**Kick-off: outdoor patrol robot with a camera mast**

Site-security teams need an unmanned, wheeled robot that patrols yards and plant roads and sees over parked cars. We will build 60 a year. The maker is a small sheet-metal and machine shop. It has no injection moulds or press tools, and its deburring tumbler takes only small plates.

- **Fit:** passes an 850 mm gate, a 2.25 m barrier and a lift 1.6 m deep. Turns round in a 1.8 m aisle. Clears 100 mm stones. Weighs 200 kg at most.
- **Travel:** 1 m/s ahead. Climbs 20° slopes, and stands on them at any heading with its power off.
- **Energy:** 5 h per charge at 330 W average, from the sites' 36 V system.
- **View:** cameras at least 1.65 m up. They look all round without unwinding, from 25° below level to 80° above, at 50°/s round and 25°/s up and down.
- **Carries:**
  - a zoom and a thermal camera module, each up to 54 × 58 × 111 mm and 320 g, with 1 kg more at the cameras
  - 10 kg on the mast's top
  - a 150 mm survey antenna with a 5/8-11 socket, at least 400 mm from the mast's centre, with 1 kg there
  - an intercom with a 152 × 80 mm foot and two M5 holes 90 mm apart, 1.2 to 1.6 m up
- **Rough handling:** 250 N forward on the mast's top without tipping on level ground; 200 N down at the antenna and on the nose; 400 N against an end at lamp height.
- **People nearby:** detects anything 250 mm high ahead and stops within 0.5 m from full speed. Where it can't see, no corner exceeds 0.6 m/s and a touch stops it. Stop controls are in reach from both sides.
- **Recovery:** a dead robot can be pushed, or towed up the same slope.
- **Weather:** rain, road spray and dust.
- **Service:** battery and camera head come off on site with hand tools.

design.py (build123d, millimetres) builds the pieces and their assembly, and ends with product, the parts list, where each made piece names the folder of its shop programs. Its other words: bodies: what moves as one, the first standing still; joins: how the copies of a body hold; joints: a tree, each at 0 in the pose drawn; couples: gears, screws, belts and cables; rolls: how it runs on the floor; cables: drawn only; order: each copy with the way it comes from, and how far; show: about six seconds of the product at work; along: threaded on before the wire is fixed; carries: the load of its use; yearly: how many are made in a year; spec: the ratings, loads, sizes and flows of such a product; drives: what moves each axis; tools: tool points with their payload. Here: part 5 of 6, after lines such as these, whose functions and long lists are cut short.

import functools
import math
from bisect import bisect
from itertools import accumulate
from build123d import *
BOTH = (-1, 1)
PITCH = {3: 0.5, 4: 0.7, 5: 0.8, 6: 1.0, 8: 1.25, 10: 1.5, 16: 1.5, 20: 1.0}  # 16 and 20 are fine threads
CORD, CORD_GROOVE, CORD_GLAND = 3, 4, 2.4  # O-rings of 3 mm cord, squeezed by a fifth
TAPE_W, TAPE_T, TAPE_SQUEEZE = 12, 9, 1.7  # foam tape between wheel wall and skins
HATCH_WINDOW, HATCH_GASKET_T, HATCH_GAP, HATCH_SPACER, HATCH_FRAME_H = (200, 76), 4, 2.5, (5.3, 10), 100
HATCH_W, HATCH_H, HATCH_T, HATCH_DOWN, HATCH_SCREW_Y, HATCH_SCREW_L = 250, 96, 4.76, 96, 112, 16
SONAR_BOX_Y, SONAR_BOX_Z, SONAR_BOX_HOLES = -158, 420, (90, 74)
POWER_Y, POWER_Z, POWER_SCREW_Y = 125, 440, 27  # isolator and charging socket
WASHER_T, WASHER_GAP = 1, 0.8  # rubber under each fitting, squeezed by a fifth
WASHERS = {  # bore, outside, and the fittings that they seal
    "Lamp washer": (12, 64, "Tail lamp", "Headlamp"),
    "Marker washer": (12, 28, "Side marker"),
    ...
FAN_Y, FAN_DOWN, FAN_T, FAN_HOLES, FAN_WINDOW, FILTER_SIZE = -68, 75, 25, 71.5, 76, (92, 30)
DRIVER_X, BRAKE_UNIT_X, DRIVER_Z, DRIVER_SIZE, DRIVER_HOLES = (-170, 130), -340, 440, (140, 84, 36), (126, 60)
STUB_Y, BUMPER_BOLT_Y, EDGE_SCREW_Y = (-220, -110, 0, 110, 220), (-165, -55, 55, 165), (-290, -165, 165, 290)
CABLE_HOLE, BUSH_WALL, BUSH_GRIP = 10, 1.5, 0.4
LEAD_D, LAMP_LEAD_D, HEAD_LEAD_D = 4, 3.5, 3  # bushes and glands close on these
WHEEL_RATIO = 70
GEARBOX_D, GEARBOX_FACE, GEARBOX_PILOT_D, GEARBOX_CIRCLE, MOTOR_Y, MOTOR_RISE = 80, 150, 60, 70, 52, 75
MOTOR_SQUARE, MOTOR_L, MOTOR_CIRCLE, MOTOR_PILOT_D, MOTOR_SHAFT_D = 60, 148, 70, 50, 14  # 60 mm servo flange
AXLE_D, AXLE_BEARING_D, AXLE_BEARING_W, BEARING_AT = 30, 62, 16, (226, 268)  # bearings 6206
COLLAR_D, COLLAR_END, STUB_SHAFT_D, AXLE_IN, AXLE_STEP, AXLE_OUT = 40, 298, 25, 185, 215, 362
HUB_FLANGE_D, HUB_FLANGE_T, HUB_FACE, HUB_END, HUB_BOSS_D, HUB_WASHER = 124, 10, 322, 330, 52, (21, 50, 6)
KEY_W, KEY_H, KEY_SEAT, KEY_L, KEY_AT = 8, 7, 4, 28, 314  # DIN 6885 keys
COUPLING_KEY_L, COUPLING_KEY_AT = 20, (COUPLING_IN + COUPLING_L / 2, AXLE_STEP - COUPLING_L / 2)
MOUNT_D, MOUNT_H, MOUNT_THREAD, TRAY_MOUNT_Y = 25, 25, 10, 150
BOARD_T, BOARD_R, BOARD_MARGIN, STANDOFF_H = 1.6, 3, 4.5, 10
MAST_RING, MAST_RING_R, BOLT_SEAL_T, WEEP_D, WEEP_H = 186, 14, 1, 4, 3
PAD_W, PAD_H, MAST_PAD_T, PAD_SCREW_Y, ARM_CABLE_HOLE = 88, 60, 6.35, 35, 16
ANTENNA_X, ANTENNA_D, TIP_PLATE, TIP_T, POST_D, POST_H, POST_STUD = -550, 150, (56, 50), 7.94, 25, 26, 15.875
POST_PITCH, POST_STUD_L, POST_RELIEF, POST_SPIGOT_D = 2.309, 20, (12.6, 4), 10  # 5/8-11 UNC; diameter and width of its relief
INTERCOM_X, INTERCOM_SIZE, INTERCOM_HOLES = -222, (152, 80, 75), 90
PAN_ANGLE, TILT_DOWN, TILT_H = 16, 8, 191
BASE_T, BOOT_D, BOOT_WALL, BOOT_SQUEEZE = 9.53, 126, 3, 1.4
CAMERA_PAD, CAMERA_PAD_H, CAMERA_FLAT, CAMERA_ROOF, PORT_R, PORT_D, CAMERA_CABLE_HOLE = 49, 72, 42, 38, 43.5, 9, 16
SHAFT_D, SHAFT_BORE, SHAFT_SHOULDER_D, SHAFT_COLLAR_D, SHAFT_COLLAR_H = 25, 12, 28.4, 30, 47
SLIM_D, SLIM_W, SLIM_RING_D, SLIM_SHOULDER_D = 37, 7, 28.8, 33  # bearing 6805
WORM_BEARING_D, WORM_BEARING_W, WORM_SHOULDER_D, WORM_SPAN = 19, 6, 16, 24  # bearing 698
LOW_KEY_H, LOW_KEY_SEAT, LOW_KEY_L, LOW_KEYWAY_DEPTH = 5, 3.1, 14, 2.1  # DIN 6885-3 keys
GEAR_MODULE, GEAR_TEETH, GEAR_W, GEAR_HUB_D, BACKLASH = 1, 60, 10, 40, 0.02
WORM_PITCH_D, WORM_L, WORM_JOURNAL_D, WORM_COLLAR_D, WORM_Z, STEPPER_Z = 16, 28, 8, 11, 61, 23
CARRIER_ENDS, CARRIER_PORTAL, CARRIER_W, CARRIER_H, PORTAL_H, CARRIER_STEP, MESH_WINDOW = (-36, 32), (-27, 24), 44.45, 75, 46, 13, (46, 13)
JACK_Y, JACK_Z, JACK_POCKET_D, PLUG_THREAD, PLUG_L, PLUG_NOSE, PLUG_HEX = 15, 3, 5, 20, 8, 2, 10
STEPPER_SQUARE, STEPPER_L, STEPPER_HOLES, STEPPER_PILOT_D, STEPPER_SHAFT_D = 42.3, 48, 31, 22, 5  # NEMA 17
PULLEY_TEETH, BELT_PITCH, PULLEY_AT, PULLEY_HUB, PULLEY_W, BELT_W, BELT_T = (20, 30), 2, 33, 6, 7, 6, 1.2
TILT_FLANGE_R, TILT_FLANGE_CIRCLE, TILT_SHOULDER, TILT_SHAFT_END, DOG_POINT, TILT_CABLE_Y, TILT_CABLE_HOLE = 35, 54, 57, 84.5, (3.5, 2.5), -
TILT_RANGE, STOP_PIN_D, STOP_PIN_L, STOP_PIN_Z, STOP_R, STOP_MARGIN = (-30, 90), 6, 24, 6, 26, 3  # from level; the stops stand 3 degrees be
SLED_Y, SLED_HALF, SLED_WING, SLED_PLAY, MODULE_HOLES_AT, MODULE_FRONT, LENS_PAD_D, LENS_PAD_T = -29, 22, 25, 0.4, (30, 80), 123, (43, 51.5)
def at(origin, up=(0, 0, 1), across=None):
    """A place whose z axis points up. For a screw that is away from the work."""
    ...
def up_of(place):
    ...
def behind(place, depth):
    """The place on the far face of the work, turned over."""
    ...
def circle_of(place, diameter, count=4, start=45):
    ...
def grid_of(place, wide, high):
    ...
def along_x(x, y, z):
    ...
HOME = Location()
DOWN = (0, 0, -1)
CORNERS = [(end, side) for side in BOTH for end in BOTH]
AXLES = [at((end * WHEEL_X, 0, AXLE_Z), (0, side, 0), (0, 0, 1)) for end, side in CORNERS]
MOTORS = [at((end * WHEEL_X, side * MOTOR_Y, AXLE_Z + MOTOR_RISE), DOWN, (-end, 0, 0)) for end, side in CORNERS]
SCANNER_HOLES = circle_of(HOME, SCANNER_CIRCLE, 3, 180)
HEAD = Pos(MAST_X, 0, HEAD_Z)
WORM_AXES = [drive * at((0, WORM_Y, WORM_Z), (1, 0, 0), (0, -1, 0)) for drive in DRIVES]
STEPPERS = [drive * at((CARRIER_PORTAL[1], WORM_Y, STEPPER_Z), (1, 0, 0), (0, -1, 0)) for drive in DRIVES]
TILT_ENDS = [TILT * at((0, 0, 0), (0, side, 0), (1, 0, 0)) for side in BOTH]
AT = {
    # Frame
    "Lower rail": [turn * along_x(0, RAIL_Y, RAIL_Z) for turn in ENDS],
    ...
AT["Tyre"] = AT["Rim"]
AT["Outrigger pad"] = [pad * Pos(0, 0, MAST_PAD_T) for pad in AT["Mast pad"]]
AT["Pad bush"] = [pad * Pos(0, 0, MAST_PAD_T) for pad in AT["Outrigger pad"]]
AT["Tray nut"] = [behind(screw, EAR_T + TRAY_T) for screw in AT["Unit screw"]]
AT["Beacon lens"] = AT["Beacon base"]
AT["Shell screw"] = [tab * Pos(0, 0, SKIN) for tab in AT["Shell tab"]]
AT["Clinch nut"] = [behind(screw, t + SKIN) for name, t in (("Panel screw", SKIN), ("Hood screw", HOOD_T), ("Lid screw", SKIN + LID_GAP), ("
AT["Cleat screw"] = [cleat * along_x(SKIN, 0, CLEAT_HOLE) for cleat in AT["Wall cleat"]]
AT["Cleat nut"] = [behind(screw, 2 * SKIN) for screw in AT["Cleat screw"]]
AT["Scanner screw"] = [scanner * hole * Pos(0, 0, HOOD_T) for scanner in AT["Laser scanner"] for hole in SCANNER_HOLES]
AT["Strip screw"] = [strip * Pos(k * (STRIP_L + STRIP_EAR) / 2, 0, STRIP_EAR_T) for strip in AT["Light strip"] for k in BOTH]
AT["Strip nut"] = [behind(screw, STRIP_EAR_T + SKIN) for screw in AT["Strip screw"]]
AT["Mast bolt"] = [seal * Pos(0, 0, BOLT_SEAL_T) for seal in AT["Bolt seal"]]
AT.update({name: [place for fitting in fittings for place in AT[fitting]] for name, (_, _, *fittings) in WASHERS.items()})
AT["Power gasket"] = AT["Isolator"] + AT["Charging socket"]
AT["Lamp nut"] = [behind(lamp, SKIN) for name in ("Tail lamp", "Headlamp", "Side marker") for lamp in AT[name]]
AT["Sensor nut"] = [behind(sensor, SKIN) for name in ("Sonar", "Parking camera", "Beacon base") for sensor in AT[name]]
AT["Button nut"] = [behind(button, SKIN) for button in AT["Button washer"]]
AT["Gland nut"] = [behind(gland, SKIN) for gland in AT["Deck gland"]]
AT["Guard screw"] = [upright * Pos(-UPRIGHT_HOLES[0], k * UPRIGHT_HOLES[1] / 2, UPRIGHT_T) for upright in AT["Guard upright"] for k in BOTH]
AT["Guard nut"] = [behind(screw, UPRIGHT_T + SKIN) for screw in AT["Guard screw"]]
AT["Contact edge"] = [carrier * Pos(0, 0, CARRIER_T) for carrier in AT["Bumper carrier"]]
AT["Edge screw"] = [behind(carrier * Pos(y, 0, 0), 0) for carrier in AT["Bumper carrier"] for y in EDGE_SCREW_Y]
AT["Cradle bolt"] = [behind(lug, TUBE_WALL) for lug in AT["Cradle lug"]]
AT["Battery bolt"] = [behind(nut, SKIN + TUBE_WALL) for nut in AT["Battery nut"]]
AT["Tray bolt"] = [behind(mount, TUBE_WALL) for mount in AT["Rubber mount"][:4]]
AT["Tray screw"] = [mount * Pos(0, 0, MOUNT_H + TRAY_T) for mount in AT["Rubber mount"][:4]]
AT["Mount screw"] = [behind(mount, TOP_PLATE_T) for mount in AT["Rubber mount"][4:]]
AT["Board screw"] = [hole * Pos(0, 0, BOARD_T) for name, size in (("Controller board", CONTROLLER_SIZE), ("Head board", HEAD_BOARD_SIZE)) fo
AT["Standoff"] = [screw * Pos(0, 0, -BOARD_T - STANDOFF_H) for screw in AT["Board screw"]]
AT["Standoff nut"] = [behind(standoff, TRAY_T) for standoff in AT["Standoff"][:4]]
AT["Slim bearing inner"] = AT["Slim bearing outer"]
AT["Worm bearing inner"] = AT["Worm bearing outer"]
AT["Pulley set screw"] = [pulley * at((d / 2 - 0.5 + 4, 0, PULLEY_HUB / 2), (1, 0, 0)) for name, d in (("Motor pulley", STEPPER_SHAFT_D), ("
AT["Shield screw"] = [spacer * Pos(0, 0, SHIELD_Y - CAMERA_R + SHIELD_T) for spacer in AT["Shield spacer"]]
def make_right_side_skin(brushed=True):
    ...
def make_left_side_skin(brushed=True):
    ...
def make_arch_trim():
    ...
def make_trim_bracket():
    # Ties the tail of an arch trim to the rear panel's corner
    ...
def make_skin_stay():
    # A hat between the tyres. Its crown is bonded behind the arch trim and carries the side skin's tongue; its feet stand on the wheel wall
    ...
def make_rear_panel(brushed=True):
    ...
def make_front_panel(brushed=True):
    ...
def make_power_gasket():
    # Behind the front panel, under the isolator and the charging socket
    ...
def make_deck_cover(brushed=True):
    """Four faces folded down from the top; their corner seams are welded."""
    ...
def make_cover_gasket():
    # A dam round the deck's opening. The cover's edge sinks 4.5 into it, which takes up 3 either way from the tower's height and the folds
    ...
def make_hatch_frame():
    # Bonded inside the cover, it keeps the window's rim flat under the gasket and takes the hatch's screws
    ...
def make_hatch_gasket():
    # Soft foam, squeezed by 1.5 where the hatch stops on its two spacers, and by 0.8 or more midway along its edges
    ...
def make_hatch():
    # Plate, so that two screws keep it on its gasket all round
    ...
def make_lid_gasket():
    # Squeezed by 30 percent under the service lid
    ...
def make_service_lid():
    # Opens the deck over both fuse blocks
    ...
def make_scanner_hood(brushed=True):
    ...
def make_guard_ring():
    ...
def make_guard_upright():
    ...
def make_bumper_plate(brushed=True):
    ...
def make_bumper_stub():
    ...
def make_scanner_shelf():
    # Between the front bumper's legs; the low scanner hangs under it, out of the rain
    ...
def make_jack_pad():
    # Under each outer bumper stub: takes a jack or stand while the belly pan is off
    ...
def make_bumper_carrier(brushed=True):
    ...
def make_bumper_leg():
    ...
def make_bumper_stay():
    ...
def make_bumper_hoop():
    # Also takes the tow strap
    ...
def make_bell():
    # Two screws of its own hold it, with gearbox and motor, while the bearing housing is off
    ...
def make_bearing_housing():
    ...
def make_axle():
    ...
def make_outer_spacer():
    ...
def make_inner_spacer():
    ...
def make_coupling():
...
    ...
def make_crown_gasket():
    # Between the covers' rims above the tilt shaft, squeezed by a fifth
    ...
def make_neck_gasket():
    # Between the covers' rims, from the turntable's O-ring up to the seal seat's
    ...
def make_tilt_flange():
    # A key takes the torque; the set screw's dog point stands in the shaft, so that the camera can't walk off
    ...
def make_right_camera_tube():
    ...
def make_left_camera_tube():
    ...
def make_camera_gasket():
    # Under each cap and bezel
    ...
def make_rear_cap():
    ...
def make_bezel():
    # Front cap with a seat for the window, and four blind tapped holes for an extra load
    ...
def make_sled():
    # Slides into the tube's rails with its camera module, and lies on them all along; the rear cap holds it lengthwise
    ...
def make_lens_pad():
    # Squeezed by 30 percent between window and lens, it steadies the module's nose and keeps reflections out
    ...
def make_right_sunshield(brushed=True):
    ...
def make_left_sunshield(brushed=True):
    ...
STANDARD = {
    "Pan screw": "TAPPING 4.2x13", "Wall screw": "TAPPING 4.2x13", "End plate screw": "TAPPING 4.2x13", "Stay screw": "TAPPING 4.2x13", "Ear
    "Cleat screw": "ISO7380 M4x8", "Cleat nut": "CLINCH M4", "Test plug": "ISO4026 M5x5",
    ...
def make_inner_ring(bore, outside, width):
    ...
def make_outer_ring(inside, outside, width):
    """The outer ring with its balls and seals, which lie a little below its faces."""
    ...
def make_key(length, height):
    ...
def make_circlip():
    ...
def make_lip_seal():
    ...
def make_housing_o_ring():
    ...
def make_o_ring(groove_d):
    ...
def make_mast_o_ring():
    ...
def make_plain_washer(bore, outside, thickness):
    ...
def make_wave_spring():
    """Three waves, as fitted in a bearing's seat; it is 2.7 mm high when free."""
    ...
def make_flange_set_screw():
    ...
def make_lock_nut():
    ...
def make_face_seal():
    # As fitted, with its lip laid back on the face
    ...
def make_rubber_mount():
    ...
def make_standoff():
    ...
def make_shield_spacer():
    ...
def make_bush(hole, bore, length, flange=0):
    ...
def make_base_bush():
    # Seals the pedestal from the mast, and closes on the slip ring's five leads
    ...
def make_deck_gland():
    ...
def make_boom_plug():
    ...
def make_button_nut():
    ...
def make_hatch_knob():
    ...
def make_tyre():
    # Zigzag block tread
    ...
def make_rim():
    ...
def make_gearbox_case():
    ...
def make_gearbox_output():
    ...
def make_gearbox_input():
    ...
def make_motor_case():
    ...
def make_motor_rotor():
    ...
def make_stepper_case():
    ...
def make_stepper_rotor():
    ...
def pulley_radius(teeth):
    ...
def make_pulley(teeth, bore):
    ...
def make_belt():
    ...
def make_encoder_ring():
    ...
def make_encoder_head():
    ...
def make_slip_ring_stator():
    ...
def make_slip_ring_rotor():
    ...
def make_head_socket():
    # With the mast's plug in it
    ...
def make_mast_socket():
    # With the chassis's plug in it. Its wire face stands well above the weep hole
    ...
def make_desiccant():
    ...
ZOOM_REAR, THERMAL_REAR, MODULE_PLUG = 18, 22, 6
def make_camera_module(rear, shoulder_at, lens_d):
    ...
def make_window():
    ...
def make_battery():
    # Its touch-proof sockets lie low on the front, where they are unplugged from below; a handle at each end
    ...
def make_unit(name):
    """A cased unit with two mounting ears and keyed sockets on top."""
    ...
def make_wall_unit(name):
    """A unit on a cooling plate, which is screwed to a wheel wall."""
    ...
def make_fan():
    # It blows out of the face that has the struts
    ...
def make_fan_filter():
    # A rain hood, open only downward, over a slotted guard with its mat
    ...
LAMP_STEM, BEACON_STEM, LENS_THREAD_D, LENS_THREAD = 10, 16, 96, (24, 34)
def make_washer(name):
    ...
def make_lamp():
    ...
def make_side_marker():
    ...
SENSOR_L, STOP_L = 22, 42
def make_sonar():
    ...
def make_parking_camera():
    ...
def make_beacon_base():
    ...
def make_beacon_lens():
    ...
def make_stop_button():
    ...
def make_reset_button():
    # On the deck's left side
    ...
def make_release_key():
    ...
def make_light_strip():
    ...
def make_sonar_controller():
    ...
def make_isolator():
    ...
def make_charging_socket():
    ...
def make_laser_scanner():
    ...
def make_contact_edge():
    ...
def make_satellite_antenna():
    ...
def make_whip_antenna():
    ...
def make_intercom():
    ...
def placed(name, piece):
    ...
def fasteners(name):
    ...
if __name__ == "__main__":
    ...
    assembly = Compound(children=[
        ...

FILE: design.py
        *placed("Right side skin", make_right_side_skin()),  # Right side skin
        *placed("Left side skin", make_left_side_skin()),  # Left side skin
        *placed("Arch trim", make_arch_trim()),  # Arch trim
        *placed("Trim bracket", make_trim_bracket()),  # Trim bracket
        *fasteners("Trim screw"),  # Trim screw
        *placed("Skin stay", make_skin_stay()),  # Skin stay
        *fasteners("Stay screw"),  # Stay screw
        *placed("Rear panel", make_rear_panel()),  # Rear panel
        *placed("Front panel", make_front_panel()),  # Front panel
        *fasteners("Panel screw"),  # Panel screw
        *placed("Deck cover", make_deck_cover()),  # Deck cover
        *placed("Cover gasket", make_cover_gasket()),  # Cover gasket
        *placed("Hatch frame", make_hatch_frame()),  # Hatch frame
        *placed("Hatch gasket", make_hatch_gasket()),  # Hatch gasket
        *placed("Hatch spacer", make_plain_washer(*HATCH_SPACER, HATCH_GAP)),  # Hatch spacer
        *placed("Hatch", make_hatch()),  # Hatch
        *placed("Hatch knob", make_hatch_knob()),  # Hatch knob
        *fasteners("Hatch screw"),  # Hatch screw
        *placed("Light strip", make_light_strip()),  # Light strip
        *fasteners("Strip screw"),  # Strip screw
        *fasteners("Strip nut"),  # Strip nut
        *placed("Lid gasket", make_lid_gasket()),  # Lid gasket
        *placed("Service lid", make_service_lid()),  # Service lid
        *fasteners("Lid screw"),  # Lid screw
        *placed("Scanner hood", make_scanner_hood()),  # Scanner hood
        *fasteners("Hood screw"),  # Hood screw
        *placed("Laser scanner", make_laser_scanner()),  # Laser scanner
        *fasteners("Scanner screw"),  # Scanner screw
        *placed("Deck gland", make_deck_gland()),  # Deck gland
        *placed("Tail lamp", make_lamp()),  # Tail lamp
        *placed("Headlamp", make_lamp()),  # Headlamp
        *placed("Side marker", make_side_marker()),  # Side marker
        *placed("Sonar", make_sonar()),  # Sonar
        *placed("Parking camera", make_parking_camera()),  # Parking camera
        *placed("Beacon base", make_beacon_base()),  # Beacon base
        *placed("Stop button", make_stop_button()),  # Stop button
        *placed("Reset button", make_reset_button()),  # Reset button
        *placed("Release key", make_release_key()),  # Release key
        *placed("Sonar controller", make_sonar_controller()),  # Sonar controller
        *fasteners("Sonar controller screw"),  # Sonar controller screw
        *placed("Isolator", make_isolator()),  # Isolator
        *placed("Charging socket", make_charging_socket()),  # Charging socket
        *fasteners("Power screw"),  # Power screw
        *placed("Guard ring", make_guard_ring()),  # Guard ring
        *placed("Guard upright", make_guard_upright()),  # Guard upright
        *placed("Bumper plate", make_bumper_plate()),  # Bumper plate
        *placed("Bumper stub", make_bumper_stub()),  # Bumper stub
        *placed("Bumper carrier", make_bumper_carrier()),  # Bumper carrier
        *placed("Bumper leg", make_bumper_leg()),  # Bumper leg
        *placed("Bumper stay", make_bumper_stay()),  # Bumper stay
        *placed("Bumper hoop", make_bumper_hoop()),  # Bumper hoop
        *placed("Scanner shelf", make_scanner_shelf()),  # Scanner shelf
        *placed("Jack pad", make_jack_pad()),  # Jack pad
        *fasteners("Bumper bolt"),  # Bumper bolt
        *placed("Beam bush", make_bush(CABLE_HOLE, LEAD_D, 47, 14)),  # Beam bush
        *placed("Bell", make_bell()),  # Bell
        *placed("Gearbox case", make_gearbox_case()),  # Gearbox case
        *placed("Gearbox output", make_gearbox_output()),  # Gearbox output
        *placed("Gearbox input", make_gearbox_input()),  # Gearbox input
        *fasteners("Gearbox screw"),  # Gearbox screw
        *placed("Motor case", make_motor_case()),  # Motor case
        *placed("Motor rotor", make_motor_rotor()),  # Motor rotor
        *fasteners("Motor screw"),  # Motor screw
        *placed("Coupling", make_coupling()),  # Coupling
        *placed("Coupling disc", make_coupling_disc()),  # Coupling disc
        *fasteners("Bell screw"),  # Bell screw
        *placed("Coupling key", make_key(COUPLING_KEY_L, KEY_H)),  # Coupling key
        *placed("Drive key", make_key(KEY_L, KEY_H)),  # Drive key
        *placed("Bearing housing", make_bearing_housing()),  # Bearing housing
        *fasteners("Housing bolt"),  # Housing bolt
        *placed("Housing O-ring", make_housing_o_ring()),  # Housing O-ring
        *placed("Wheel bearing outer", make_outer_ring(COLLAR_D, AXLE_BEARING_D, AXLE_BEARING_W)),  # Wheel bearing outer
        *placed("Wheel bearing inner", make_inner_ring(AXLE_D, COLLAR_D, AXLE_BEARING_W)),  # Wheel bearing inner
        *placed("Outer spacer", make_outer_spacer()),  # Outer spacer
        *placed("Inner spacer", make_inner_spacer()),  # Inner spacer
        *placed("Circlip", make_circlip()),  # Circlip
        *placed("Lip seal", make_lip_seal()),  # Lip seal
        *placed("Axle", make_axle()),  # Axle
        *placed("Lock nut", make_lock_nut()),  # Lock nut
        *placed("Hub", make_hub()),  # Hub
        *placed("Hub washer", make_plain_washer(*HUB_WASHER)),  # Hub washer
        *fasteners("Hub nut"),  # Hub nut
        *fasteners("Wheel stud"),  # Wheel stud
        *placed("Rim", make_rim()),  # Rim
        *fasteners("Wheel nut"),  # Wheel nut
        *placed("Cradle rail", make_cradle_rail()),  # Cradle rail
        *placed("Cradle cross tube", make_cradle_cross_tube()),  # Cradle cross tube
        *placed("Battery", make_battery()),  # Battery
        *placed("Battery pad", make_battery_pad()),  # Battery pad
        *placed("Battery box", make_battery_box()),  # Battery box
        *fasteners("Battery nut"),  # Battery nut
        *placed("Tray", make_tray()),  # Tray
        *placed("Rubber mount", make_rubber_mount()),  # Rubber mount
        *placed("Computer", make_unit("Computer")),  # Computer
        *placed("Ethernet switch", make_unit("Ethernet switch")),  # Ethernet switch
        *placed("Radio", make_unit("Radio")),  # Radio
        *placed("Navigation unit", make_unit("Navigation unit")),  # Navigation unit
        *placed("Converter 24 V", make_unit("Converter 24 V")),  # Converter 24 V
        *placed("Converter 12 V", make_unit("Converter 12 V")),  # Converter 12 V
        *placed("Safety relay", make_unit("Safety relay")),  # Safety relay
        *placed("Contactor", make_unit("Contactor")),  # Contactor
        *placed("Second contactor", make_unit("Second contactor")),  # Second contactor
        *placed("Precharge resistor", make_unit("Precharge resistor")),  # Precharge resistor
        *placed("Fuse block", make_unit("Fuse block")),  # Fuse block
        *placed("Drive fuses", make_unit("Drive fuses")),  # Drive fuses
        *fasteners("Unit screw"),  # Unit screw
        *placed("Controller board", make_controller_board()),  # Controller board
        *placed("Head board", make_head_board()),  # Head board
        *placed("Servo driver", make_wall_unit("Servo driver")),  # Servo driver
        *placed("Brake chopper", make_wall_unit("Brake chopper")),  # Brake chopper
        *placed("Brake release", make_wall_unit("Brake release")),  # Brake release
        *fasteners("Driver screw"),  # Driver screw
        *placed("Fan", make_fan()),  # Fan
        *placed("Fan filter", make_fan_filter()),  # Fan filter
        *fasteners("Fan screw"),  # Fan screw
        *placed("Mast spacer", make_mast_spacer()),  # Mast spacer
        *placed("Mast foot", make_mast_foot()),  # Mast foot
        *placed("Mast O-ring", make_mast_o_ring()),  # Mast O-ring
        *placed("Bolt seal", make_plain_washer(8.7, 14, BOLT_SEAL_T)),  # Bolt seal
        *placed("Mast socket", make_mast_socket()),  # Mast socket
        *fasteners("Socket screw"),  # Socket screw
        *fasteners("Mast screw"),  # Mast screw
        *fasteners("Mast bolt"),  # Mast bolt
        *placed("Mast tube", make_mast_tube()),  # Mast tube
        *placed("Mast top plate", make_mast_top_plate()),  # Mast top plate
        *placed("Boot collar", make_boot_collar()),  # Boot collar
        *placed("Mast pad", make_mast_pad()),  # Mast pad
        *fasteners("Outrigger screw"),  # Outrigger screw
        *placed("Outrigger boom", make_outrigger_boom()),  # Outrigger boom
        *placed("Outrigger shelf", make_outrigger_shelf()),  # Outrigger shelf
        *placed("Outrigger brace", make_outrigger_brace()),  # Outrigger brace
        *placed("Boom plug", make_boom_plug()),  # Boom plug
        *placed("Tip plate", make_tip_plate()),  # Tip plate
        *placed("Antenna post", make_antenna_post()),  # Antenna post
        *placed("Satellite antenna", make_satellite_antenna()),  # Satellite antenna
        *placed("Intercom", make_intercom()),  # Intercom
        *fasteners("Intercom screw"),  # Intercom screw
        *fasteners("Earth screw"),  # Earth screw
        *placed("Whip antenna", make_whip_antenna()),  # Whip antenna
        *placed("Whip bush", make_bush(CABLE_HOLE, LEAD_D, 5, 14)),  # Whip bush
        *placed("Boot", make_boot()),  # Boot
        *placed("Head base", make_head_base()),  # Head base
        *fasteners("Head dowel"),  # Head dowel
        *placed("Pedestal", make_pedestal()),  # Pedestal
        *fasteners("Pedestal screw"),  # Pedestal screw
        *fasteners("Test plug"),  # Test plug
        *placed("Base bush", make_base_bush()),  # Base bush
        *placed("Head socket", make_head_socket()),  # Head socket
        *fasteners("Head bolt"),  # Head bolt
        *placed("Slip ring stator", make_slip_ring_stator()),  # Slip ring stator
        *placed("Slip ring rotor", make_slip_ring_rotor()),  # Slip ring rotor
        *fasteners("Slip ring screw"),  # Slip ring screw
        *fasteners("Slip ring set screw"),  # Slip ring set screw
        *placed("Spindle", make_spindle()),  # Spindle
        *fasteners("Spindle nut"),  # Spindle nut
        *fasteners("Spindle washer"),  # Spindle washer
        *placed("Wave spring", make_wave_spring()),  # Wave spring
        *placed("Spindle bearing outer", make_outer_ring(SLIM_RING_D, SLIM_D, SLIM_W)),  # Spindle bearing outer
        *placed("Spindle bearing inner", make_inner_ring(SHAFT_D, SLIM_RING_D, SLIM_W)),  # Spindle bearing inner
        *placed("Slim bearing outer", make_outer_ring(SLIM_RING_D, SLIM_D, SLIM_W)),  # Slim bearing outer
        *placed("Worm wheel", make_worm_wheel()),  # Worm wheel
        *placed("Shaft key", make_key(LOW_KEY_L, LOW_KEY_H)),  # Shaft key
        *placed("Encoder ring", make_encoder_ring()),  # Encoder ring
        *placed("Encoder head", make_encoder_head()),  # Encoder head
        *fasteners("Encoder screw"),  # Encoder screw
        *placed("Worm carrier", make_worm_carrier()),  # Worm carrier
        *fasteners("Carrier dowel"),  # Carrier dowel
        *fasteners("Jack screw"),  # Jack screw
        *placed("Worm plug", make_worm_plug()),  # Worm plug
        *fasteners("Plate screw"),  # Plate screw
        *placed("Worm", make_worm()),  # Worm
        *placed("Worm bearing outer", make_outer_ring(11.5, WORM_BEARING_D, WORM_BEARING_W)),  # Worm bearing outer
        *placed("Stepper case", make_stepper_case()),  # Stepper case
        *placed("Stepper rotor", make_stepper_rotor()),  # Stepper rotor
        *fasteners("Stepper screw"),  # Stepper screw
        *placed("Motor pulley", make_pulley(PULLEY_TEETH[0], STEPPER_SHAFT_D)),  # Motor pulley
        *placed("Worm pulley", make_pulley(PULLEY_TEETH[1], WORM_JOURNAL_D)),  # Worm pulley
        *placed("Belt", make_belt()),  # Belt
        *placed("Face seal", make_face_seal()),  # Face seal
        *placed("Turntable", make_turntable()),  # Turntable
        *placed("Neck O-ring", make_o_ring(NECK_GROOVE_D)),  # Neck O-ring
        *placed("Cheek", make_cheek()),  # Cheek
        *placed("Idler cheek", make_idler_cheek()),  # Idler cheek
        *fasteners("Stop dowel"),  # Stop dowel
        *fasteners("Stop pin"),  # Stop pin
        *placed("Seal seat", make_seal_seat()),  # Seal seat
        *fasteners("Seat screw"),  # Seat screw
        *placed("Seat O-ring", make_o_ring(SEAT_GROOVE_D)),  # Seat O-ring
        *fasteners("Cheek screw"),  # Cheek screw
        *placed("Tilt shaft", make_tilt_shaft()),  # Tilt shaft
        *placed("Tilt spacer", make_tilt_spacer()),  # Tilt spacer
        *placed("Head cover", make_head_cover()),  # Head cover
        *placed("Crown gasket", make_crown_gasket()),  # Crown gasket
        *placed("Neck gasket", make_neck_gasket()),  # Neck gasket
        *fasteners("Cover screw"),  # Cover screw
        *placed("Tilt flange", make_tilt_flange()),  # Tilt flange
        *placed("Flange set screw", make_flange_set_screw()),  # Flange set screw
        *fasteners("Flange screw"),  # Flange screw
        *placed("Right camera tube", make_right_camera_tube()),  # Right camera tube
        *placed("Left camera tube", make_left_camera_tube()),  # Left camera tube
        *placed("Camera bush", make_bush(CAMERA_CABLE_HOLE, HEAD_LEAD_D, 6)),  # Camera bush
        *placed("Camera gasket", make_camera_gasket()),  # Camera gasket
        *placed("Rear cap", make_rear_cap()),  # Rear cap
        *placed("Bezel", make_bezel()),  # Bezel
        *fasteners("Cap screw"),  # Cap screw
        *placed("Glass window", make_window()),  # Glass window
        *placed("Germanium window", make_window()),  # Germanium window
        *placed("Sled", make_sled()),  # Sled
        *fasteners("Sled screw"),  # Sled screw
        *fasteners("Module screw"),  # Module screw
        *placed("Zoom camera", make_camera_module(ZOOM_REAR, 104, 50)),  # Zoom camera
        *placed("Thermal camera", make_camera_module(THERMAL_REAR, 88, 54)),  # Thermal camera
        *placed("Lens pad", make_lens_pad()),  # Lens pad
        *placed("Desiccant", make_desiccant()),  # Desiccant
        *placed("Right sunshield", make_right_sunshield()),  # Right sunshield
        *placed("Left sunshield", make_left_sunshield()),  # Left sunshield
        *placed("Shield spacer", make_shield_spacer()),  # Shield spacer
        *placed("Tyre", make_tyre()),  # Tyre
        *placed("Outrigger pad", make_outrigger_pad()),  # Outrigger pad
        *placed("Pad bush", make_bush(ARM_CABLE_HOLE, ARM_CABLE_HOLE - 2 * BUSH_WALL, 17)),  # Pad bush
        *fasteners("Tray nut"),  # Tray nut
        *placed("Beacon lens", make_beacon_lens()),  # Beacon lens
        *fasteners("Shell screw"),  # Shell screw
        *fasteners("Clinch nut"),  # Clinch nut
        *placed("Lamp washer", make_washer("Lamp washer")),  # Lamp washer
        *placed("Marker washer", make_washer("Marker washer")),  # Marker washer
        *placed("Sensor washer", make_washer("Sensor washer")),  # Sensor washer
        *placed("Beacon washer", make_washer("Beacon washer")),  # Beacon washer
        *placed("Button washer", make_washer("Button washer")),  # Button washer
        *placed("Gland washer", make_washer("Gland washer")),  # Gland washer
        *placed("Power gasket", make_power_gasket()),  # Power gasket
        *fasteners("Lamp nut"),  # Lamp nut
        *fasteners("Sensor nut"),  # Sensor nut
        *placed("Button nut", make_button_nut()),  # Button nut
        *fasteners("Gland nut"),  # Gland nut
        *fasteners("Guard screw"),  # Guard screw
        *fasteners("Guard nut"),  # Guard nut
        *placed("Contact edge", make_contact_edge()),  # Contact edge
        *fasteners("Edge screw"),  # Edge screw
        *fasteners("Cradle bolt"),  # Cradle bolt
        *fasteners("Battery bolt"),  # Battery bolt
        *fasteners("Tray bolt"),  # Tray bolt
        *fasteners("Tray screw"),  # Tray screw
        *fasteners("Mount screw"),  # Mount screw
        *fasteners("Board screw"),  # Board screw
        *placed("Standoff", make_standoff()),  # Standoff
        *fasteners("Standoff nut"),  # Standoff nut
        *placed("Slim bearing inner", make_inner_ring(SHAFT_D, SLIM_RING_D, SLIM_W)),  # Slim bearing inner
        *placed("Worm bearing inner", make_inner_ring(WORM_JOURNAL_D, 11.5, WORM_BEARING_W)),  # Worm bearing inner
        *fasteners("Pulley set screw"),  # Pulley set screw
        *fasteners("Shield screw"),  # Shield screw
    ])


# ---------------------------------------------------------------- The product


def named(name, *numbers):
    """Names of a piece's copies: all of them, or those numbered."""
    return [f"{name}-{n}" for n in numbers or range(1, len(AT[name]) + 1)]


def share(k, *names, among=4):
    """The copies of those pieces that belong to the k-th of several like units."""
    return [copy for name in names for each in [len(AT[name]) // among] for copy in named(name)[k * each:(k + 1) * each]]


def place_of(copy):
    name, _, number = copy.rpartition("-")
    return AT[name][int(number) - 1]


def point(place, x=0.0, y=0.0, z=0.0):
    return [round(v, 3) for v in (place * Pos(x, y, z)).position]


def way(place, sign=1):
    return [round(sign * v, 5) + 0 for v in up_of(place)]


def made(name, material, finish, **more):
    return {name: {"folder": name.lower().replace(" ", "_"), "material": material, "finish": finish, **more}}


def thread(place, d, start, end, male=False, pitch=None):
    return {"male": male, "d": d, "pitch": pitch or PITCH[d], "from": point(place, z=start), "to": point(place, z=end)}


def tappings(places, d, depth):
    return [thread(place, d, 0, -depth) for place in places]


def stem(d, length, pitch=1.5):
    return [thread(HOME, d, 0, -length, True, pitch)]


def bought(name, what, finish, grams=None, material=None, **more):
    return {name: {"bought": what, "finish": finish, **({"grams": grams} if grams else {}), **({"material": material} if material else {}), **more}}


STEEL, SHEET, PLATE, EXTRUSION, CASTING = "mild steel S235", "aluminium 5052-H32", "aluminium 6061-T6", "aluminium 6063-T6", "aluminium A356"
BLACK, WHITE, TEAL, ANODISED = "black paint", "white paint", "#2fa6c8 paint", "aluminium"
FRAME = ["Lower rail", "End beam", "Cradle lug", "Hub plate", "Middle rail", "End cross tube", "Post", "Tray cross tube", "Top rail", "Top cross tube", "Tower beam", "Tower post", "Tower plate", "Shell tab"]
SIDE_SKINS, WHEEL_WALLS, END_PLATES = ["Right side skin", "Left side skin"], ["Right wheel wall", "Left wheel wall"], ["End plate", "Front end plate"]

BUMPER = ["Bumper plate", "Bumper stub", "Bumper carrier", "Bumper leg", "Bumper stay", "Bumper hoop", "Scanner shelf", "Jack pad"]
GEARBOX, SERVO = "right-angle planetary gearbox 80 frame, 70:1, 150 N m peak", "brushless servo motor 36 V 400 W, 1.27 N m at 3000 rpm, with 24 V spring brake of 1.3 N m and 2500-line encoder"
STEPPER, ENCODER, SLIP_RING = "stepper motor NEMA 17 x 48, 1.5 A, 0.55 N m", "absolute magnetic ring encoder 5 V, 17 bit, SSI at logic level", "capsule slip ring, 24 ways 2 A, with two 100 Mbit Ethernet channels"
WHEEL, BEACON = "cast aluminium wheel 10 x 3.5 with cap and pneumatic tyre 4.50-10", "LED warning beacon 12 V 6 W"
TURNED_OVER = behind(HOME, 0)

PIECES = {}
for entry in [
    *[made(name, STEEL, BLACK) for name in (*FRAME, *BUMPER, "Guard ring", "Guard upright", "Cradle rail", "Cradle cross tube")],
    *[made(name, SHEET, WHITE) for name in ("Belly pan", *WHEEL_WALLS, *END_PLATES, "Deck", *SIDE_SKINS, "Deck cover", "Hatch", "Service lid", "Scanner hood", "Right sunshield", "Left sunshield")],
    *[made(name, SHEET, TEAL) for name in ("Rear panel", "Front panel")],
    *[made(name, SHEET, ANODISED) for name in ("Battery box", "Tray", "Sled", "Trim bracket", "Wall cleat", "Hatch frame")],
    *[made(name, PLATE, WHITE) for name in ("Mast spacer", "Mast foot", "Mast top plate", "Mast pad", "Outrigger pad", "Tip plate", "Antenna post", "Tilt flange", "Rear cap", "Bezel")],
    *[made(name, EXTRUSION, WHITE) for name in ("Mast tube", "Boot collar", "Outrigger boom", "Outrigger shelf", "Outrigger brace", "Right camera tube", "Left camera tube")],
    *[made(name, PLATE, ANODISED) for name in ("Bell", "Bearing housing", "Worm carrier", "Turntable", "Cheek", "Idler cheek", "Seal seat", "Tilt spacer")],
    *[made(name, CASTING, WHITE) for name in ("Pedestal", "Head cover")],
    *[made(name, "rubber EPDM", "black rubber") for name in ("Camera gasket", "Power gasket", "Boot")],
    *[made(name, "steel C45", "zinc steel") for name in ("Hub", "Coupling")],
    *[made(name, STEEL, "blackened steel") for name in ("Outer spacer", "Inner spacer")],
    *[made(name, "stainless steel 303", "stainless steel") for name in ("Spindle", "Tilt shaft", "Worm plug")],
    *[made(name, "FR4", "green plastic") for name in ("Controller board", "Head board")],
    made("Head base", PLATE, BLACK),
    made("Skin stay", SHEET, BLACK),
    made("Arch trim", "ABS", "black plastic"),
    *[made(name, "foam", "white foam") for name in ("Cover gasket", "Hatch gasket", "Lid gasket")],
    *[made(name, "rubber EPDM", "white rubber") for name in ("Crown gasket", "Neck gasket")],
    *[made(name, "foam", "dark grey foam") for name in ("Panel seal", "Battery pad", "Lens pad")],
    made("Axle", "alloy steel 42CrMo4", "blackened steel"),
    made("Worm", "case-hardening steel 16MnCr5", "steel"),
    *[made(name, "phosphor bronze", "bronze") for name in ("Worm wheel", "Coupling disc")],
    *[{name: {"bought": code, "finish": "chrome" if name == "Wheel nut" else "stainless steel"}} for name, code in STANDARD.items()],
    *[{f"{name} bearing {ring_name}": {"bought": f"BEARING {size}"}} for name, size in (("Spindle", 6805), ("Slim", 6805), ("Worm", 698)) for ring_name in ("outer", "inner")],
    bought("Wheel bearing outer", "ball bearing 6206-2RS, 30 x 62 x 16", "steel", 140),
    bought("Wheel bearing inner", "ball bearing 6206-2RS, 30 x 62 x 16", "steel", 60),
    bought("Circlip", "circlip DIN 472 62 x 2", "blackened steel", 11, "spring steel", flexible=True),
    bought("Lip seal", "radial shaft seal DIN 3760 40 x 62 x 7", "black rubber", 20, "rubber NBR"),
    bought("Housing O-ring", "O-ring 80 x 2 NBR", "black rubber", 1, "rubber NBR"),
    *[bought(f"{name} O-ring", f"O-ring {size} x {CORD} EPDM", "black rubber", None, "rubber EPDM") for name, size in (("Mast", 227), ("Neck", 134), ("Seat", 57))],
    bought("Wall seal", f"self-adhesive soft closed-cell EPDM foam tape {TAPE_W} x {TAPE_T}", "dark grey foam", None, "foam"),
    bought("Hatch spacer", f"round spacer {HATCH_SPACER[1]} x {HATCH_SPACER[0]} x {HATCH_GAP}", "stainless steel", 1, "stainless steel 304"),
    bought("Wave spring", f"wave spring for a {SLIM_D} mm bearing seat, 60 N as fitted", "stainless steel", 1, "stainless spring steel 301", flexible=True),
    bought("Bolt seal", "bonded sealing washer M8", "stainless steel", 1, "stainless steel 304"),
    bought("Hub washer", "hardened heavy washer DIN 6340, 21 x 50 x 6", "zinc steel", 76, "steel C45"),
    bought("Flange set screw", "set screw with dog point ISO 4028 M5 x 25", "stainless steel", 3, "stainless steel 304", threads=stem(5, 25 - DOG_POINT[1], PITCH[5])),
    bought("Drain valve", "duckbill drain grommet for a 16 mm hole", "black rubber", 2, "rubber EPDM"),
    bought("Desiccant", "self-adhesive silica gel pack, 10 g", "white plastic", 10),
    bought("Mast socket", "modular panel connector IP67 with its plug, 2 coaxial and 24 other ways", "black plastic", 120),
    bought("Head socket", "panel connector M16 x 1.5, IP67, 14 ways, with its plug", "black plastic", 30, threads=stem(16, BASE_T)),
    bought("Face seal", "axial face seal RB 40 x 57 x 4.5, NBR in a steel case", "black rubber", 12, "rubber NBR"),
    bought("Lock nut", "slotted lock nut KM6, M30 x 1.5, self-locking", "steel", 43, threads=[thread(HOME, 30, 0, 7, pitch=1.5)]),
    bought("Drive key", "parallel key DIN 6885 A 8 x 7 x 28", "steel", 12),
    bought("Coupling key", "parallel key DIN 6885 A 8 x 7 x 20", "steel", 8),
    bought("Shaft key", "parallel key DIN 6885-3 A 8 x 5 x 14", "steel", 4),
    bought("Rubber mount", "rubber mount 25 x 25 with two M6 tapped steel plates", "black rubber", 35, threads=[thread(HOME, 6, 0, MOUNT_THREAD), thread(HOME, 6, MOUNT_H, MOUNT_H - MOUNT_THREAD)]),
    bought("Standoff", "hexagon standoff M3 x 10, male and female", "brass", 2, threads=[thread(HOME, 3, 0, -5, True), thread(HOME, 3, STANDOFF_H, STANDOFF_H - 6)]),
    bought("Shield spacer", "round spacer 9 x 4.3 x 6", ANODISED, 1),
    *[bought(name, "sealing grommet for a 10 mm hole and one 3.5 mm lead", "black rubber", 1, "rubber EPDM") for name in ("Grommet", "Plate grommet")],
    bought("Base bush", "slit sealing insert for a 20 mm hole and five 3 mm leads", "black rubber", 4, "rubber EPDM"),
    bought("Beam bush", "sleeve grommet for a 10 mm hole, 47 long", "black rubber", 3, "rubber EPDM"),
    bought("Whip bush", "sleeve grommet for a 10 mm hole, 5 long", "white rubber", 1, "rubber EPDM"),
    bought("Pad bush", "sleeve grommet for a 16 mm hole, 17 long", "black rubber", 1, "rubber EPDM"),
    bought("Camera bush", "sleeve grommet for a 16 mm hole, 6 long", "black rubber", 1, "rubber EPDM"),
    *[bought(name, f"flat sealing washer EPDM {bore} x {outside} x {WASHER_T}", "black rubber", None, "rubber EPDM") for name, (bore, outside, *_) in WASHERS.items()],
    bought("Deck gland", "cable gland M16 x 1.5, long thread, with an insert for three 3.5 mm leads", "white plastic", 8, threads=stem(16, 11)),
    bought("Boom plug", "ribbed tube plug 38.1 square, with a gland for a 4 mm lead", "white plastic", 9, "HDPE"),
    bought("Button nut", "panel nut M22 x 1.5", "black plastic", 4, threads=[thread(HOME, 22, 0, 6, pitch=1.5)]),
    bought("Hatch knob", f"wing screw M5 x {HATCH_SCREW_L}", "stainless steel", 26, threads=stem(5, HATCH_SCREW_L, PITCH[5])),
    bought("Tyre", WHEEL, "black rubber", 3600, "rubber NR"),
    bought("Rim", WHEEL, "polished aluminium", 2400, CASTING),
    bought("Gearbox case", GEARBOX, "dark grey paint", 3200, threads=tappings(circle_of(Pos(0, 0, GEARBOX_FACE), GEARBOX_CIRCLE), 6, 12) + tappings(circle_of(along_x(MOTOR_RISE, 0, MOTOR_Y), MOTOR_CIRCLE), 5, 12)),
    bought("Gearbox output", GEARBOX, "steel", 520),
    bought("Gearbox input", GEARBOX, "steel", 180),
    bought("Motor case", SERVO, BLACK, 1550),
    bought("Motor rotor", SERVO, "steel", 300),
    bought("Stepper case", STEPPER, BLACK, 300, threads=tappings(grid_of(HOME, STEPPER_HOLES, STEPPER_HOLES), 3, 5)),
    bought("Stepper rotor", STEPPER, "steel", 65),
    *[bought(name, f"timing pulley GT2, {teeth} teeth, bore {bore}", ANODISED, teeth // 3, threads=[thread(along_x(0, 0, PULLEY_HUB / 2), 3, bore / 2, pulley_radius(teeth) + 2)])
      for name, teeth, bore in zip(("Motor pulley", "Worm pulley"), PULLEY_TEETH, (STEPPER_SHAFT_D, WORM_JOURNAL_D))],
    bought("Belt", "timing belt GT2 126 x 6", "black rubber", 2, "rubber CR"),
    bought("Encoder ring", ENCODER, "steel", 35),
    bought("Encoder head", ENCODER, "black plastic", 8),
    bought("Slip ring stator", SLIP_RING, "black plastic", 35),
    bought("Slip ring rotor", SLIP_RING, "black plastic", 10),
    *[bought(name, what, BLACK, grams, threads=tappings([at((0, SLED_Y, z), (0, -1, 0)) for z in MODULE_HOLES_AT], 3, 6))
      for name, what, grams in (("Zoom camera", "network zoom camera module 1080p 30x, 24 V 5 W", 320), ("Thermal camera", "network thermal camera core 384 x 288 with 25 mm lens, 24 V 3 W", 260))],
    bought("Glass window", "coated optical glass window 60 x 3", "clear", 21, "glass"),
    bought("Germanium window", "coated germanium window 60 x 3", "dark grey glass", 45, "glass"),
    bought("Battery", "lithium iron phosphate battery 36 V 50 Ah with management and protection unit, thermistors, CAN, its own 100 A fuse, touch-proof sockets and handles", "blue plastic", 17500),
    bought("Computer", "fanless computer 12 V 35 W", "dark grey paint", 1500),
    bought("Ethernet switch", "Ethernet switch, 8 ports, 12 V 4 W", "dark grey paint", 250),
    bought("Radio", "data radio 12 V 8 W", ANODISED, 220),
    bought("Navigation unit", "satellite receiver with inertial unit 12 V 3 W", "red paint", 180),
    bought("Converter 24 V", "isolated DC converter 36 V to 24 V 150 W", ANODISED, 450),
    bought("Converter 12 V", "isolated DC converter 36 V to 12 V 150 W", ANODISED, 450),
    bought("Safety relay", "programmable two-channel safety controller 24 V, with monitored reset, contactor feedback, and speed and direction monitors for four encoders", "yellow plastic", 520),
    *[bought(name, "DC contactor 150 A with mirror contact, coil 24 V 4 W", "black plastic", 480) for name in ("Contactor", "Second contactor")],
    bought("Precharge resistor", "aluminium-cased resistor 10 ohm 50 W", ANODISED, 35),
    bought("Fuse block", "fuse block with an 80 A main fuse, two 10 A fuses, all for 58 V, and a negative bus", "black plastic", 260),
    bought("Drive fuses", "fuse block with five 25 A fuses for 58 V and a negative bus", "black plastic", 190),
    *[bought(name, what, BLACK, grams, threads=tappings(grid_of(TURNED_OVER, *DRIVER_HOLES), 4, 7.5)) for name, what, grams in (
        ("Servo driver", "servo driver 24 to 60 V, 15 A rated, 45 A peak, CAN, with two-channel safe torque off, brake output and encoder output", 420),
        ("Brake chopper", "brake chopper with resistor, clamps at 48 V, 150 W steady on a metal wall, 1000 W peak", 380),
        ("Brake release", "brake supply 24 V 2 A for four spring brakes, with five enable inputs in series, a key input and a protected 20 Wh backup battery", 450),
    )],
    bought("Fan", "fan 80 x 25, 12 V 2 W", "black plastic", 80),
    bought("Fan filter", "rain hood with guard and filter mat for an 80 mm fan", "white plastic", 60, threads=tappings(grid_of(TURNED_OVER, FAN_HOLES, FAN_HOLES), 4, 9)),
    bought("Tail lamp", "LED tail lamp 12 V 2 W", "#d01820 plastic", 55, threads=stem(12, LAMP_STEM)),
    bought("Headlamp", "LED headlamp 12 V 5 W", "#e8eef2 plastic", 70, threads=stem(12, LAMP_STEM)),
    bought("Side marker", "LED side marker 12 V 1 W", "#f09020 plastic", 22, threads=stem(12, LAMP_STEM)),
    bought("Light strip", "LED status strip 12 V 2 W, with a self-adhesive seal and two screw ears", "#4a5cb0 plastic", 20),
    bought("Sonar", "ultrasonic range sensor 40 kHz", "#c4ccd4 plastic", 22, threads=stem(20, SENSOR_L)),
    bought("Parking camera", "wide-angle USB camera 5 V 1 W", "black plastic", 35, threads=stem(20, SENSOR_L)),
    bought("Beacon base", BEACON, "black plastic", 190, threads=[*stem(20, BEACON_STEM), thread(HOME, LENS_THREAD_D, *LENS_THREAD, True, 2)]),
    bought("Beacon lens", BEACON, "#e04850 plastic", 130, threads=[thread(HOME, LENS_THREAD_D, *LENS_THREAD, pitch=2)]),
    bought("Stop button", "emergency stop button 22 mm, two contacts, 24 V", "red plastic", 45, threads=stem(22, 14)),
    bought("Reset button", "push button 22 mm, IP67, 24 V", "blue plastic", 30, threads=stem(22, 14)),
    bought("Release key", "key switch 22 mm, IP67, two contacts, 24 V", "black plastic", 50, threads=stem(22, 14)),
    bought("Sonar controller", "ultrasonic controller, 8 channels, 12 V 2 W, RS-485", "black plastic", 140, threads=tappings(grid_of(TURNED_OVER, *SONAR_BOX_HOLES), 4, 8)),
    *[bought(name, what, finish, grams, threads=tappings([behind(Pos(k * POWER_SCREW_Y, 0, 0), 0) for k in BOTH], 4, 8))
      for name, what, finish, grams in (("Isolator", "battery isolator switch 48 V 200 A", "red plastic", 210), ("Charging socket", "charging socket 48 V 30 A with cap", "black plastic", 110))],
    bought("Laser scanner", "outdoor safety laser scanner 24 V 8 W, 190 degrees, two safety outputs, Ethernet", "black plastic", 420, threads=tappings(SCANNER_HOLES, 4, 10)),
    bought("Contact edge", "safety bumper, foam contact edge on an aluminium rail, two channels", "#3a3d42 plastic", 950, threads=tappings([behind(Pos(y, 0, 0), 0) for y in EDGE_SCREW_Y], 6, 10)),
    bought("Satellite antenna", "survey GNSS antenna with 5/8-11 socket", "#ecebdc plastic", 380, threads=[thread(HOME, POST_STUD, 0, POST_STUD_L + 2, pitch=POST_PITCH)]),
    bought("Whip antenna", "whip antenna with M8 stud", "grey plastic", 110, threads=stem(8, 11, PITCH[8])),
    bought("Intercom", "outdoor network intercom 12 V 6 W", "white plastic", 480, threads=tappings([behind(Pos(k * INTERCOM_HOLES / 2, 0, 0), 0) for k in BOTH], 5, 9)),
]:
    PIECES.update(entry)

PIECES["Axle"]["threads"] = [thread(HOME, 30, AXLE_STEP, BEARING_AT[0] - 2, True, 1.5), thread(HOME, 20, HUB_END + 2, AXLE_OUT, True, 1.5)]
PIECES["Antenna post"]["threads"] = [thread(HOME, POST_STUD, POST_H + POST_RELIEF[1], POST_H + POST_STUD_L, True, POST_PITCH)]
PIECES["Worm plug"]["threads"] = [thread(HOME, PLUG_THREAD, PLUG_NOSE, PLUG_L, True)]
PIECES["Worm carrier"]["threads"] = [thread(along_x(0, 0, WORM_Z), PLUG_THREAD, CARRIER_ENDS[0], -WORM_SPAN - WORM_BEARING_W - PLUG_NOSE)]

CORNER_NAMES = [f"{'rear' if end < 0 else 'front'} {'right' if side < 0 else 'left'}" for end, side in CORNERS]
HEAD_AXES = ("pan", "tilt")
BODIES = {
    "chassis": named("Lower rail"),
    **{f"{corner} wheel": share(k, "Gearbox output", "Coupling", "Coupling disc", "Coupling key", "Drive key", "Wheel bearing inner", "Inner spacer", "Axle", "Lock nut", "Hub", "Hub washer", "Hub nut", "Wheel stud", "Rim", "Tyre", "Wheel nut") for k, corner in enumerate(CORNER_NAMES)},
    **{f"{corner} rotor": share(k, "Motor rotor", "Gearbox input") for k, corner in enumerate(CORNER_NAMES)},
    "pan": [*share(0, "Spindle", "Spindle washer", "Spindle nut", "Spindle bearing inner", "Slip ring rotor", "Slip ring set screw", "Turntable", "Neck O-ring", "Cheek", "Idler cheek", "Cheek screw", "Stop dowel",
                   "Seal seat", "Seat screw", "Seat O-ring", "Head cover", "Crown gasket", "Neck gasket", "Cover screw", among=1),
            *share(0, "Worm wheel", "Encoder ring", among=2), *named("Slim bearing inner", 1), *named("Slim bearing outer", 2, 3), *named("Shaft key", 1, 2), *named("Face seal", 1),
            *share(1, "Wave spring", "Encoder head", "Encoder screw", "Worm carrier", "Carrier dowel", "Jack screw", "Worm plug", "Plate screw", "Worm bearing outer", "Stepper case", "Stepper screw", "Belt", among=2)],
    "tilt": [*share(0, "Tilt shaft", "Stop pin", "Tilt spacer", "Tilt flange", "Flange set screw", "Flange screw", "Right camera tube", "Left camera tube", "Camera bush", "Camera gasket", "Rear cap", "Bezel", "Cap screw", "Glass window", "Germanium window",
                    "Sled", "Sled screw", "Module screw", "Lens pad", "Desiccant", "Zoom camera", "Thermal camera", "Right sunshield", "Left sunshield", "Shield spacer", "Shield screw", among=1),
             *share(1, "Worm wheel", "Encoder ring", among=2), *named("Slim bearing inner", 2, 3), *named("Shaft key", 3, 4, 5), *named("Face seal", 2, 3)],
    **{f"{axis} worm": [*share(k, "Worm", "Worm bearing inner", "Worm pulley", among=2), *named("Pulley set screw", k + 3)] for k, axis in enumerate(HEAD_AXES)},
    **{f"{axis} rotor": [*share(k, "Stepper rotor", "Motor pulley", among=2), *named("Pulley set screw", k + 1)] for k, axis in enumerate(HEAD_AXES)},
}


def pairs(kind, first, second, *numbers):
    """Joins between copies of two pieces: those numbered, or each of the more numerous with its share of the others."""
    many, few = len(AT[first]), len(AT[second])
    return [[f"{first}-{a}", f"{second}-{b}", kind] for a, b in numbers or [(k + 1, k * few // many + 1) for k in range(many)]]


JOINS = [
    # MIG fillet welds in the steel frame, battery cradle, guards and bumpers
    *pairs("weld", "End beam", "Lower rail", (1, 1), (1, 2), (2, 1), (2, 2)),
    *pairs("weld", "Cradle lug", "Lower rail"), *pairs("weld", "Cradle cross tube", "Cradle rail", (1, 1), (1, 2), (2, 1), (2, 2)),
    *pairs("weld", "Hub plate", "Lower rail"), *pairs("weld", "Hub plate", "Middle rail"),
    *pairs("weld", "End cross tube", "Middle rail", (1, 1), (1, 2), (2, 1), (2, 2)),
    *pairs("weld", "Post", "Middle rail"), *pairs("weld", "Post", "Top rail"),
    *pairs("weld", "Tray cross tube", "Post", (1, 1), (1, 4), (2, 3), (2, 6)),
    *[join for name in ("Top cross tube", "Tower beam") for join in pairs("weld", name, "Top rail", (1, 1), (1, 2), (2, 1), (2, 2))],
    *pairs("weld", "Tower post", "Tower beam"), *pairs("weld", "Tower post", "Tower plate"),
    *pairs("weld", "Shell tab", "Top rail", *[(k + 1, k // 3 + 1) for k in range(6)]), *pairs("weld", "Shell tab", "Top cross tube", (7, 2)),
    *pairs("weld", "Guard upright", "Guard ring"),
    *pairs("weld", "Bumper stub", "Bumper plate"), *pairs("weld", "Bumper stub", "Bumper carrier"),
    *[join for name in ("Bumper leg", "Bumper stay") for join in pairs("weld", name, "Bumper stub", (1, 2), (2, 4), (3, 7), (4, 9))],
    *pairs("weld", "Bumper stay", "Bumper leg"), *pairs("weld", "Bumper leg", "Bumper hoop"), *pairs("weld", "Jack pad", "Bumper stub", (1, 1), (2, 5), (3, 6), (4, 10)),
    *pairs("weld", "Scanner shelf", "Bumper leg", (1, 3), (1, 4)),
    # TIG welds in the aluminium shell, mast and outrigger
    *[join for skin in SIDE_SKINS for join in pairs("weld", skin, "Deck")],
    *pairs("weld", "Mast tube", "Mast foot"), *pairs("weld", "Mast tube", "Mast top plate"), *pairs("weld", "Boot collar", "Mast top plate"), *pairs("weld", "Mast pad", "Mast tube"),
    *pairs("weld", "Outrigger shelf", "Outrigger pad", (1, 1)), *pairs("weld", "Outrigger boom", "Outrigger pad", (1, 2)),
    *pairs("weld", "Outrigger brace", "Outrigger shelf"), *pairs("weld", "Outrigger brace", "Outrigger boom"), *pairs("weld", "Tip plate", "Outrigger boom"), *pairs("weld", "Antenna post", "Tip plate"),
    # Elastic adhesive; it also seals the wheel walls and end plates to the frame
    *[join for k, skin in enumerate(SIDE_SKINS, 1) for join in pairs("glue", "Arch trim", skin, (k, 1))],
    *pairs("glue", "Cover gasket", "Deck"), *pairs("glue", "Light strip", "Deck cover"), *pairs("glue", "Battery pad", "Battery box"),
    *pairs("glue", "Hatch frame", "Deck cover"), *pairs("glue", "Hatch gasket", "Deck cover"), *pairs("glue", "Crown gasket", "Head cover", (1, 1)), *pairs("glue", "Neck gasket", "Head cover", (1, 1), (2, 1)),
    *[[copy, f"{wall}-1", "glue"] for k, wall in enumerate(WHEEL_WALLS) for copy in share(k, "Lower rail", "Middle rail", "Top rail", "Hub plate", "Wall seal", among=2)], *pairs("glue", "Wall seal", "Top rail"),
    *[[copy, f"{plate}-1", "glue"] for k, plate in enumerate(END_PLATES) for copy in share(k, "End beam", "End cross tube", "Panel seal", "Wall cleat", among=2)],
    *pairs("glue", "Glass window", "Bezel", (1, 1)), *pairs("glue", "Germanium window", "Bezel", (1, 2)),
    *pairs("glue", "Trim bracket", "Arch trim"), *pairs("glue", "Skin stay", "Arch trim"), *pairs("glue", "Lid gasket", "Deck"),
    *pairs("glue", "Lens pad", "Glass window", (1, 1)), *pairs("glue", "Lens pad", "Germanium window", (2, 1)), *pairs("glue", "Desiccant", "Sled"),
    # Retaining compound
    *pairs("glue", "Encoder ring", "Spindle", (1, 1)), *pairs("glue", "Encoder ring", "Tilt shaft", (2, 1)), *pairs("glue", "Worm bearing outer", "Worm carrier", (2, 1), (4, 2)),
    # Press fits
    *[join for name, nuts in zip((*SIDE_SKINS, "Deck"), ((1, 2, 7, 8), (4, 5, 10, 11), (3, 6, 9, *range(12, 23)))) for join in pairs("press", "Clinch nut", name, *[(k, 1) for k in nuts])],
    *pairs("press", "Clinch nut", "Trim bracket", (23, 1), (24, 2)), *pairs("press", "Strip nut", "Deck cover"), *pairs("press", "Cleat nut", "Wall cleat"),
    *pairs("press", "Coupling", "Gearbox output", *[(2 * k - 1, k) for k in range(1, 5)]), *pairs("press", "Coupling", "Axle", *[(2 * k, k) for k in range(1, 5)]),
    *pairs("press", "Wheel bearing outer", "Bearing housing"), *pairs("press", "Wheel bearing inner", "Axle"), *pairs("press", "Lip seal", "Bearing housing"),
    *pairs("press", "Tray nut", "Tray"), *pairs("press", "Standoff nut", "Tray"), *pairs("press", "Beam bush", "End beam"), *pairs("press", "Pad bush", "Mast pad"), *pairs("press", "Whip bush", "Mast tube"),
    *pairs("press", "Camera bush", "Right camera tube", (1, 1)), *pairs("press", "Camera bush", "Left camera tube", (2, 1)), *pairs("press", "Base bush", "Head base"),
    *pairs("press", "Boom plug", "Outrigger boom"), *pairs("press", "Head dowel", "Head base"), *pairs("press", "Stop dowel", "Cheek"), *pairs("press", "Stop pin", "Tilt shaft"),
    *pairs("press", "Carrier dowel", "Head base", (1, 1), (2, 1)), *pairs("press", "Carrier dowel", "Cheek", (3, 1), (4, 1)),
    *pairs("press", "Slim bearing outer", "Head base", (1, 1)), *pairs("press", "Slim bearing outer", "Cheek", (2, 1)),
    *pairs("press", "Slim bearing inner", "Spindle", (1, 1)), *pairs("press", "Slim bearing inner", "Tilt shaft", (2, 1), (3, 1)),
    *pairs("press", "Spindle bearing inner", "Spindle"), *pairs("press", "Worm bearing inner", "Worm"),
    *pairs("press", "Face seal", "Turntable", (1, 1)), *pairs("press", "Face seal", "Tilt flange", (2, 1), (3, 2)),
]


def hinge(name, on, place, sign=1, **more):
    return {"name": name, "type": "hinge", "on": on, "moves": name, "at": point(place), "axis": way(place, sign), **more}


JOINTS = [
    *[hinge(f"{corner} wheel", "chassis", axle * Pos(0, 0, sum(BEARING_AT) / 2), side) for corner, axle, (_, side) in zip(CORNER_NAMES, AXLES, CORNERS)],
    *[hinge(f"{corner} rotor", "chassis", motor) for corner, motor in zip(CORNER_NAMES, MOTORS)],
    hinge("pan", "chassis", HEAD),
    hinge("tilt", "pan", TILT_ENDS[0], range=[TILT_DOWN + end for end in TILT_RANGE]),
    *[hinge(f"{axis} {part}", on, places[k]) for k, (axis, on) in enumerate(zip(HEAD_AXES, ("chassis", "pan"))) for part, places in (("worm", WORM_AXES), ("rotor", STEPPERS))],
]
COUPLES = [
    *[{"follows": f"{corner} rotor", "drive": f"{corner} wheel", "ratio": side * WHEEL_RATIO, "between": share(k, "Gearbox input", "Gearbox output"), "unit": True} for k, (corner, (_, side)) in enumerate(zip(CORNER_NAMES, CORNERS))],
    *[{"follows": f"{axis} worm", "drive": axis, "ratio": sign * GEAR_TEETH, "between": share(k, "Worm", "Worm wheel", among=2)} for k, (axis, sign) in enumerate(zip(HEAD_AXES, (1, -1)))],
    *[{"follows": f"{axis} rotor", "drive": f"{axis} worm", "between": share(k, "Motor pulley", "Worm pulley", among=2), "belt": f"Belt-{k + 1}"} for k, axis in enumerate(HEAD_AXES)],
]
# Wheels: 1.27 N m x 70 x 0.85, with the peak held to the gearbox's limit.
# Head: 90:1 through belt and greased worm at 0.35, from a stepper that gives 0.2 N m at 900 rpm, 0.32 at 450 and 0.5 when slow. The worms lock themselves.
DRIVEN = [
    *[{"joint": f"{corner} wheel", "by": share(k, "Motor case", "Motor rotor"), "rated": 75, "peak": 150, "speed": 257, "brake": True} for k, corner in enumerate(CORNER_NAMES)],
    {"joint": "pan", "by": share(0, "Stepper case", "Stepper rotor", among=2), "rated": 5, "peak": 10, "speed": 60},
    {"joint": "tilt", "by": share(1, "Stepper case", "Stepper rotor", among=2), "rated": 8, "peak": 12, "speed": 30},
]

# ---------------------------------------------------------------- Order of assembly

UP = [0, 0, 1]


def put(copies, source=None, travel=60):
    """One step: copies that come from a direction."""
    return [{"put": copies, **({"from": list(source), "travel": travel} if source else {})}]


def fit(copies, travel=60, sign=1):
    """Steps for copies that each come in along their own axis, as screws do."""
    steps = {}
    for copy in copies:
        steps.setdefault(tuple(way(place_of(copy), sign)), []).append(copy)
    return [step for source, some in steps.items() for step in put(some, source, travel)]


def group(name, steps, source=None, travel=60, path=None):
    """Steps that are built aside, then brought in together."""
    return [{"group": name, "steps": steps}, {"put": [f"@{name}"], "path": path} if path else put([f"@{name}"], source, travel)[0]]


def frame_steps():
    return [
        *put(named("End beam", 1)), *put(named("Lower rail"), (1, 0, 0)), *put(named("End beam", 2), (1, 0, 0)),
        *[step for name in ("Cradle lug", "Hub plate", "Middle rail", "End cross tube", "Post", "Tray cross tube", "Top rail", "Top cross tube", "Tower beam", "Shell tab", "Tower post", "Tower plate") for step in put(named(name), UP, 250)],
    ]


def battery_steps():
    """The battery goes in and out from below. With the robot on stands under its jack pads and the belly pan off, it is unplugged and let down on its cradle with a trolley jack."""
    box = [*put(named("Battery box")), *put(named("Battery pad"), DOWN, 200)]
    steps = [
        *put(named("Cradle cross tube")), *put(named("Cradle rail"), UP), *put(named("Battery"), UP),
        *group("battery box", box, UP, 200), *fit(named("Battery bolt")), *fit(named("Battery nut"), 40),
    ]
    return [*group("cradle", steps, DOWN, 260), *fit(named("Cradle bolt"))]


def drive_steps(k):
    end, side = CORNERS[k]
    out, inward = (0, side, 0), (0, -side, 0)
    one = lambda *names: share(k, *names)
    keys, outer, inner, couplings = one("Coupling key"), one("Wheel bearing outer"), one("Wheel bearing inner"), one("Coupling")
    motor = [
        *put(one("Gearbox case", "Gearbox output", "Gearbox input")), *fit(keys[:1], 50), *put(couplings[:1], out, 100),
        *put(one("Bell"), out, 100), *fit(one("Gearbox screw"), 100), *put(one("Coupling disc"), out, 100),
        *put(one("Motor case", "Motor rotor"), UP), *fit(one("Motor screw"), 170),
    ]
    hub = [
        *put(one("Bearing housing")), *put([outer[0], inner[0]], out, 90), *put(one("Outer spacer"), out, 80), *put(one("Inner spacer"), out, 80), *put([outer[1], inner[1]], out),
        *put(one("Circlip"), out), *put(one("Lip seal"), out), *put(one("Axle"), out, 130), *put(one("Lock nut"), inward), *fit(keys[1:], 70), *put(couplings[1:], inward), *put(one("Housing O-ring"), inward),
    ]
    return [
        *group(f"{CORNER_NAMES[k]} motor", motor, path=[[0, -side * 22, 0], [0, 0, 135], [-end * 60, 0, 0], [0, 0, 480]]), *fit(one("Bell screw")),
        *group(f"{CORNER_NAMES[k]} hub", hub, out, 90), *fit(one("Housing bolt"), 140),
    ]
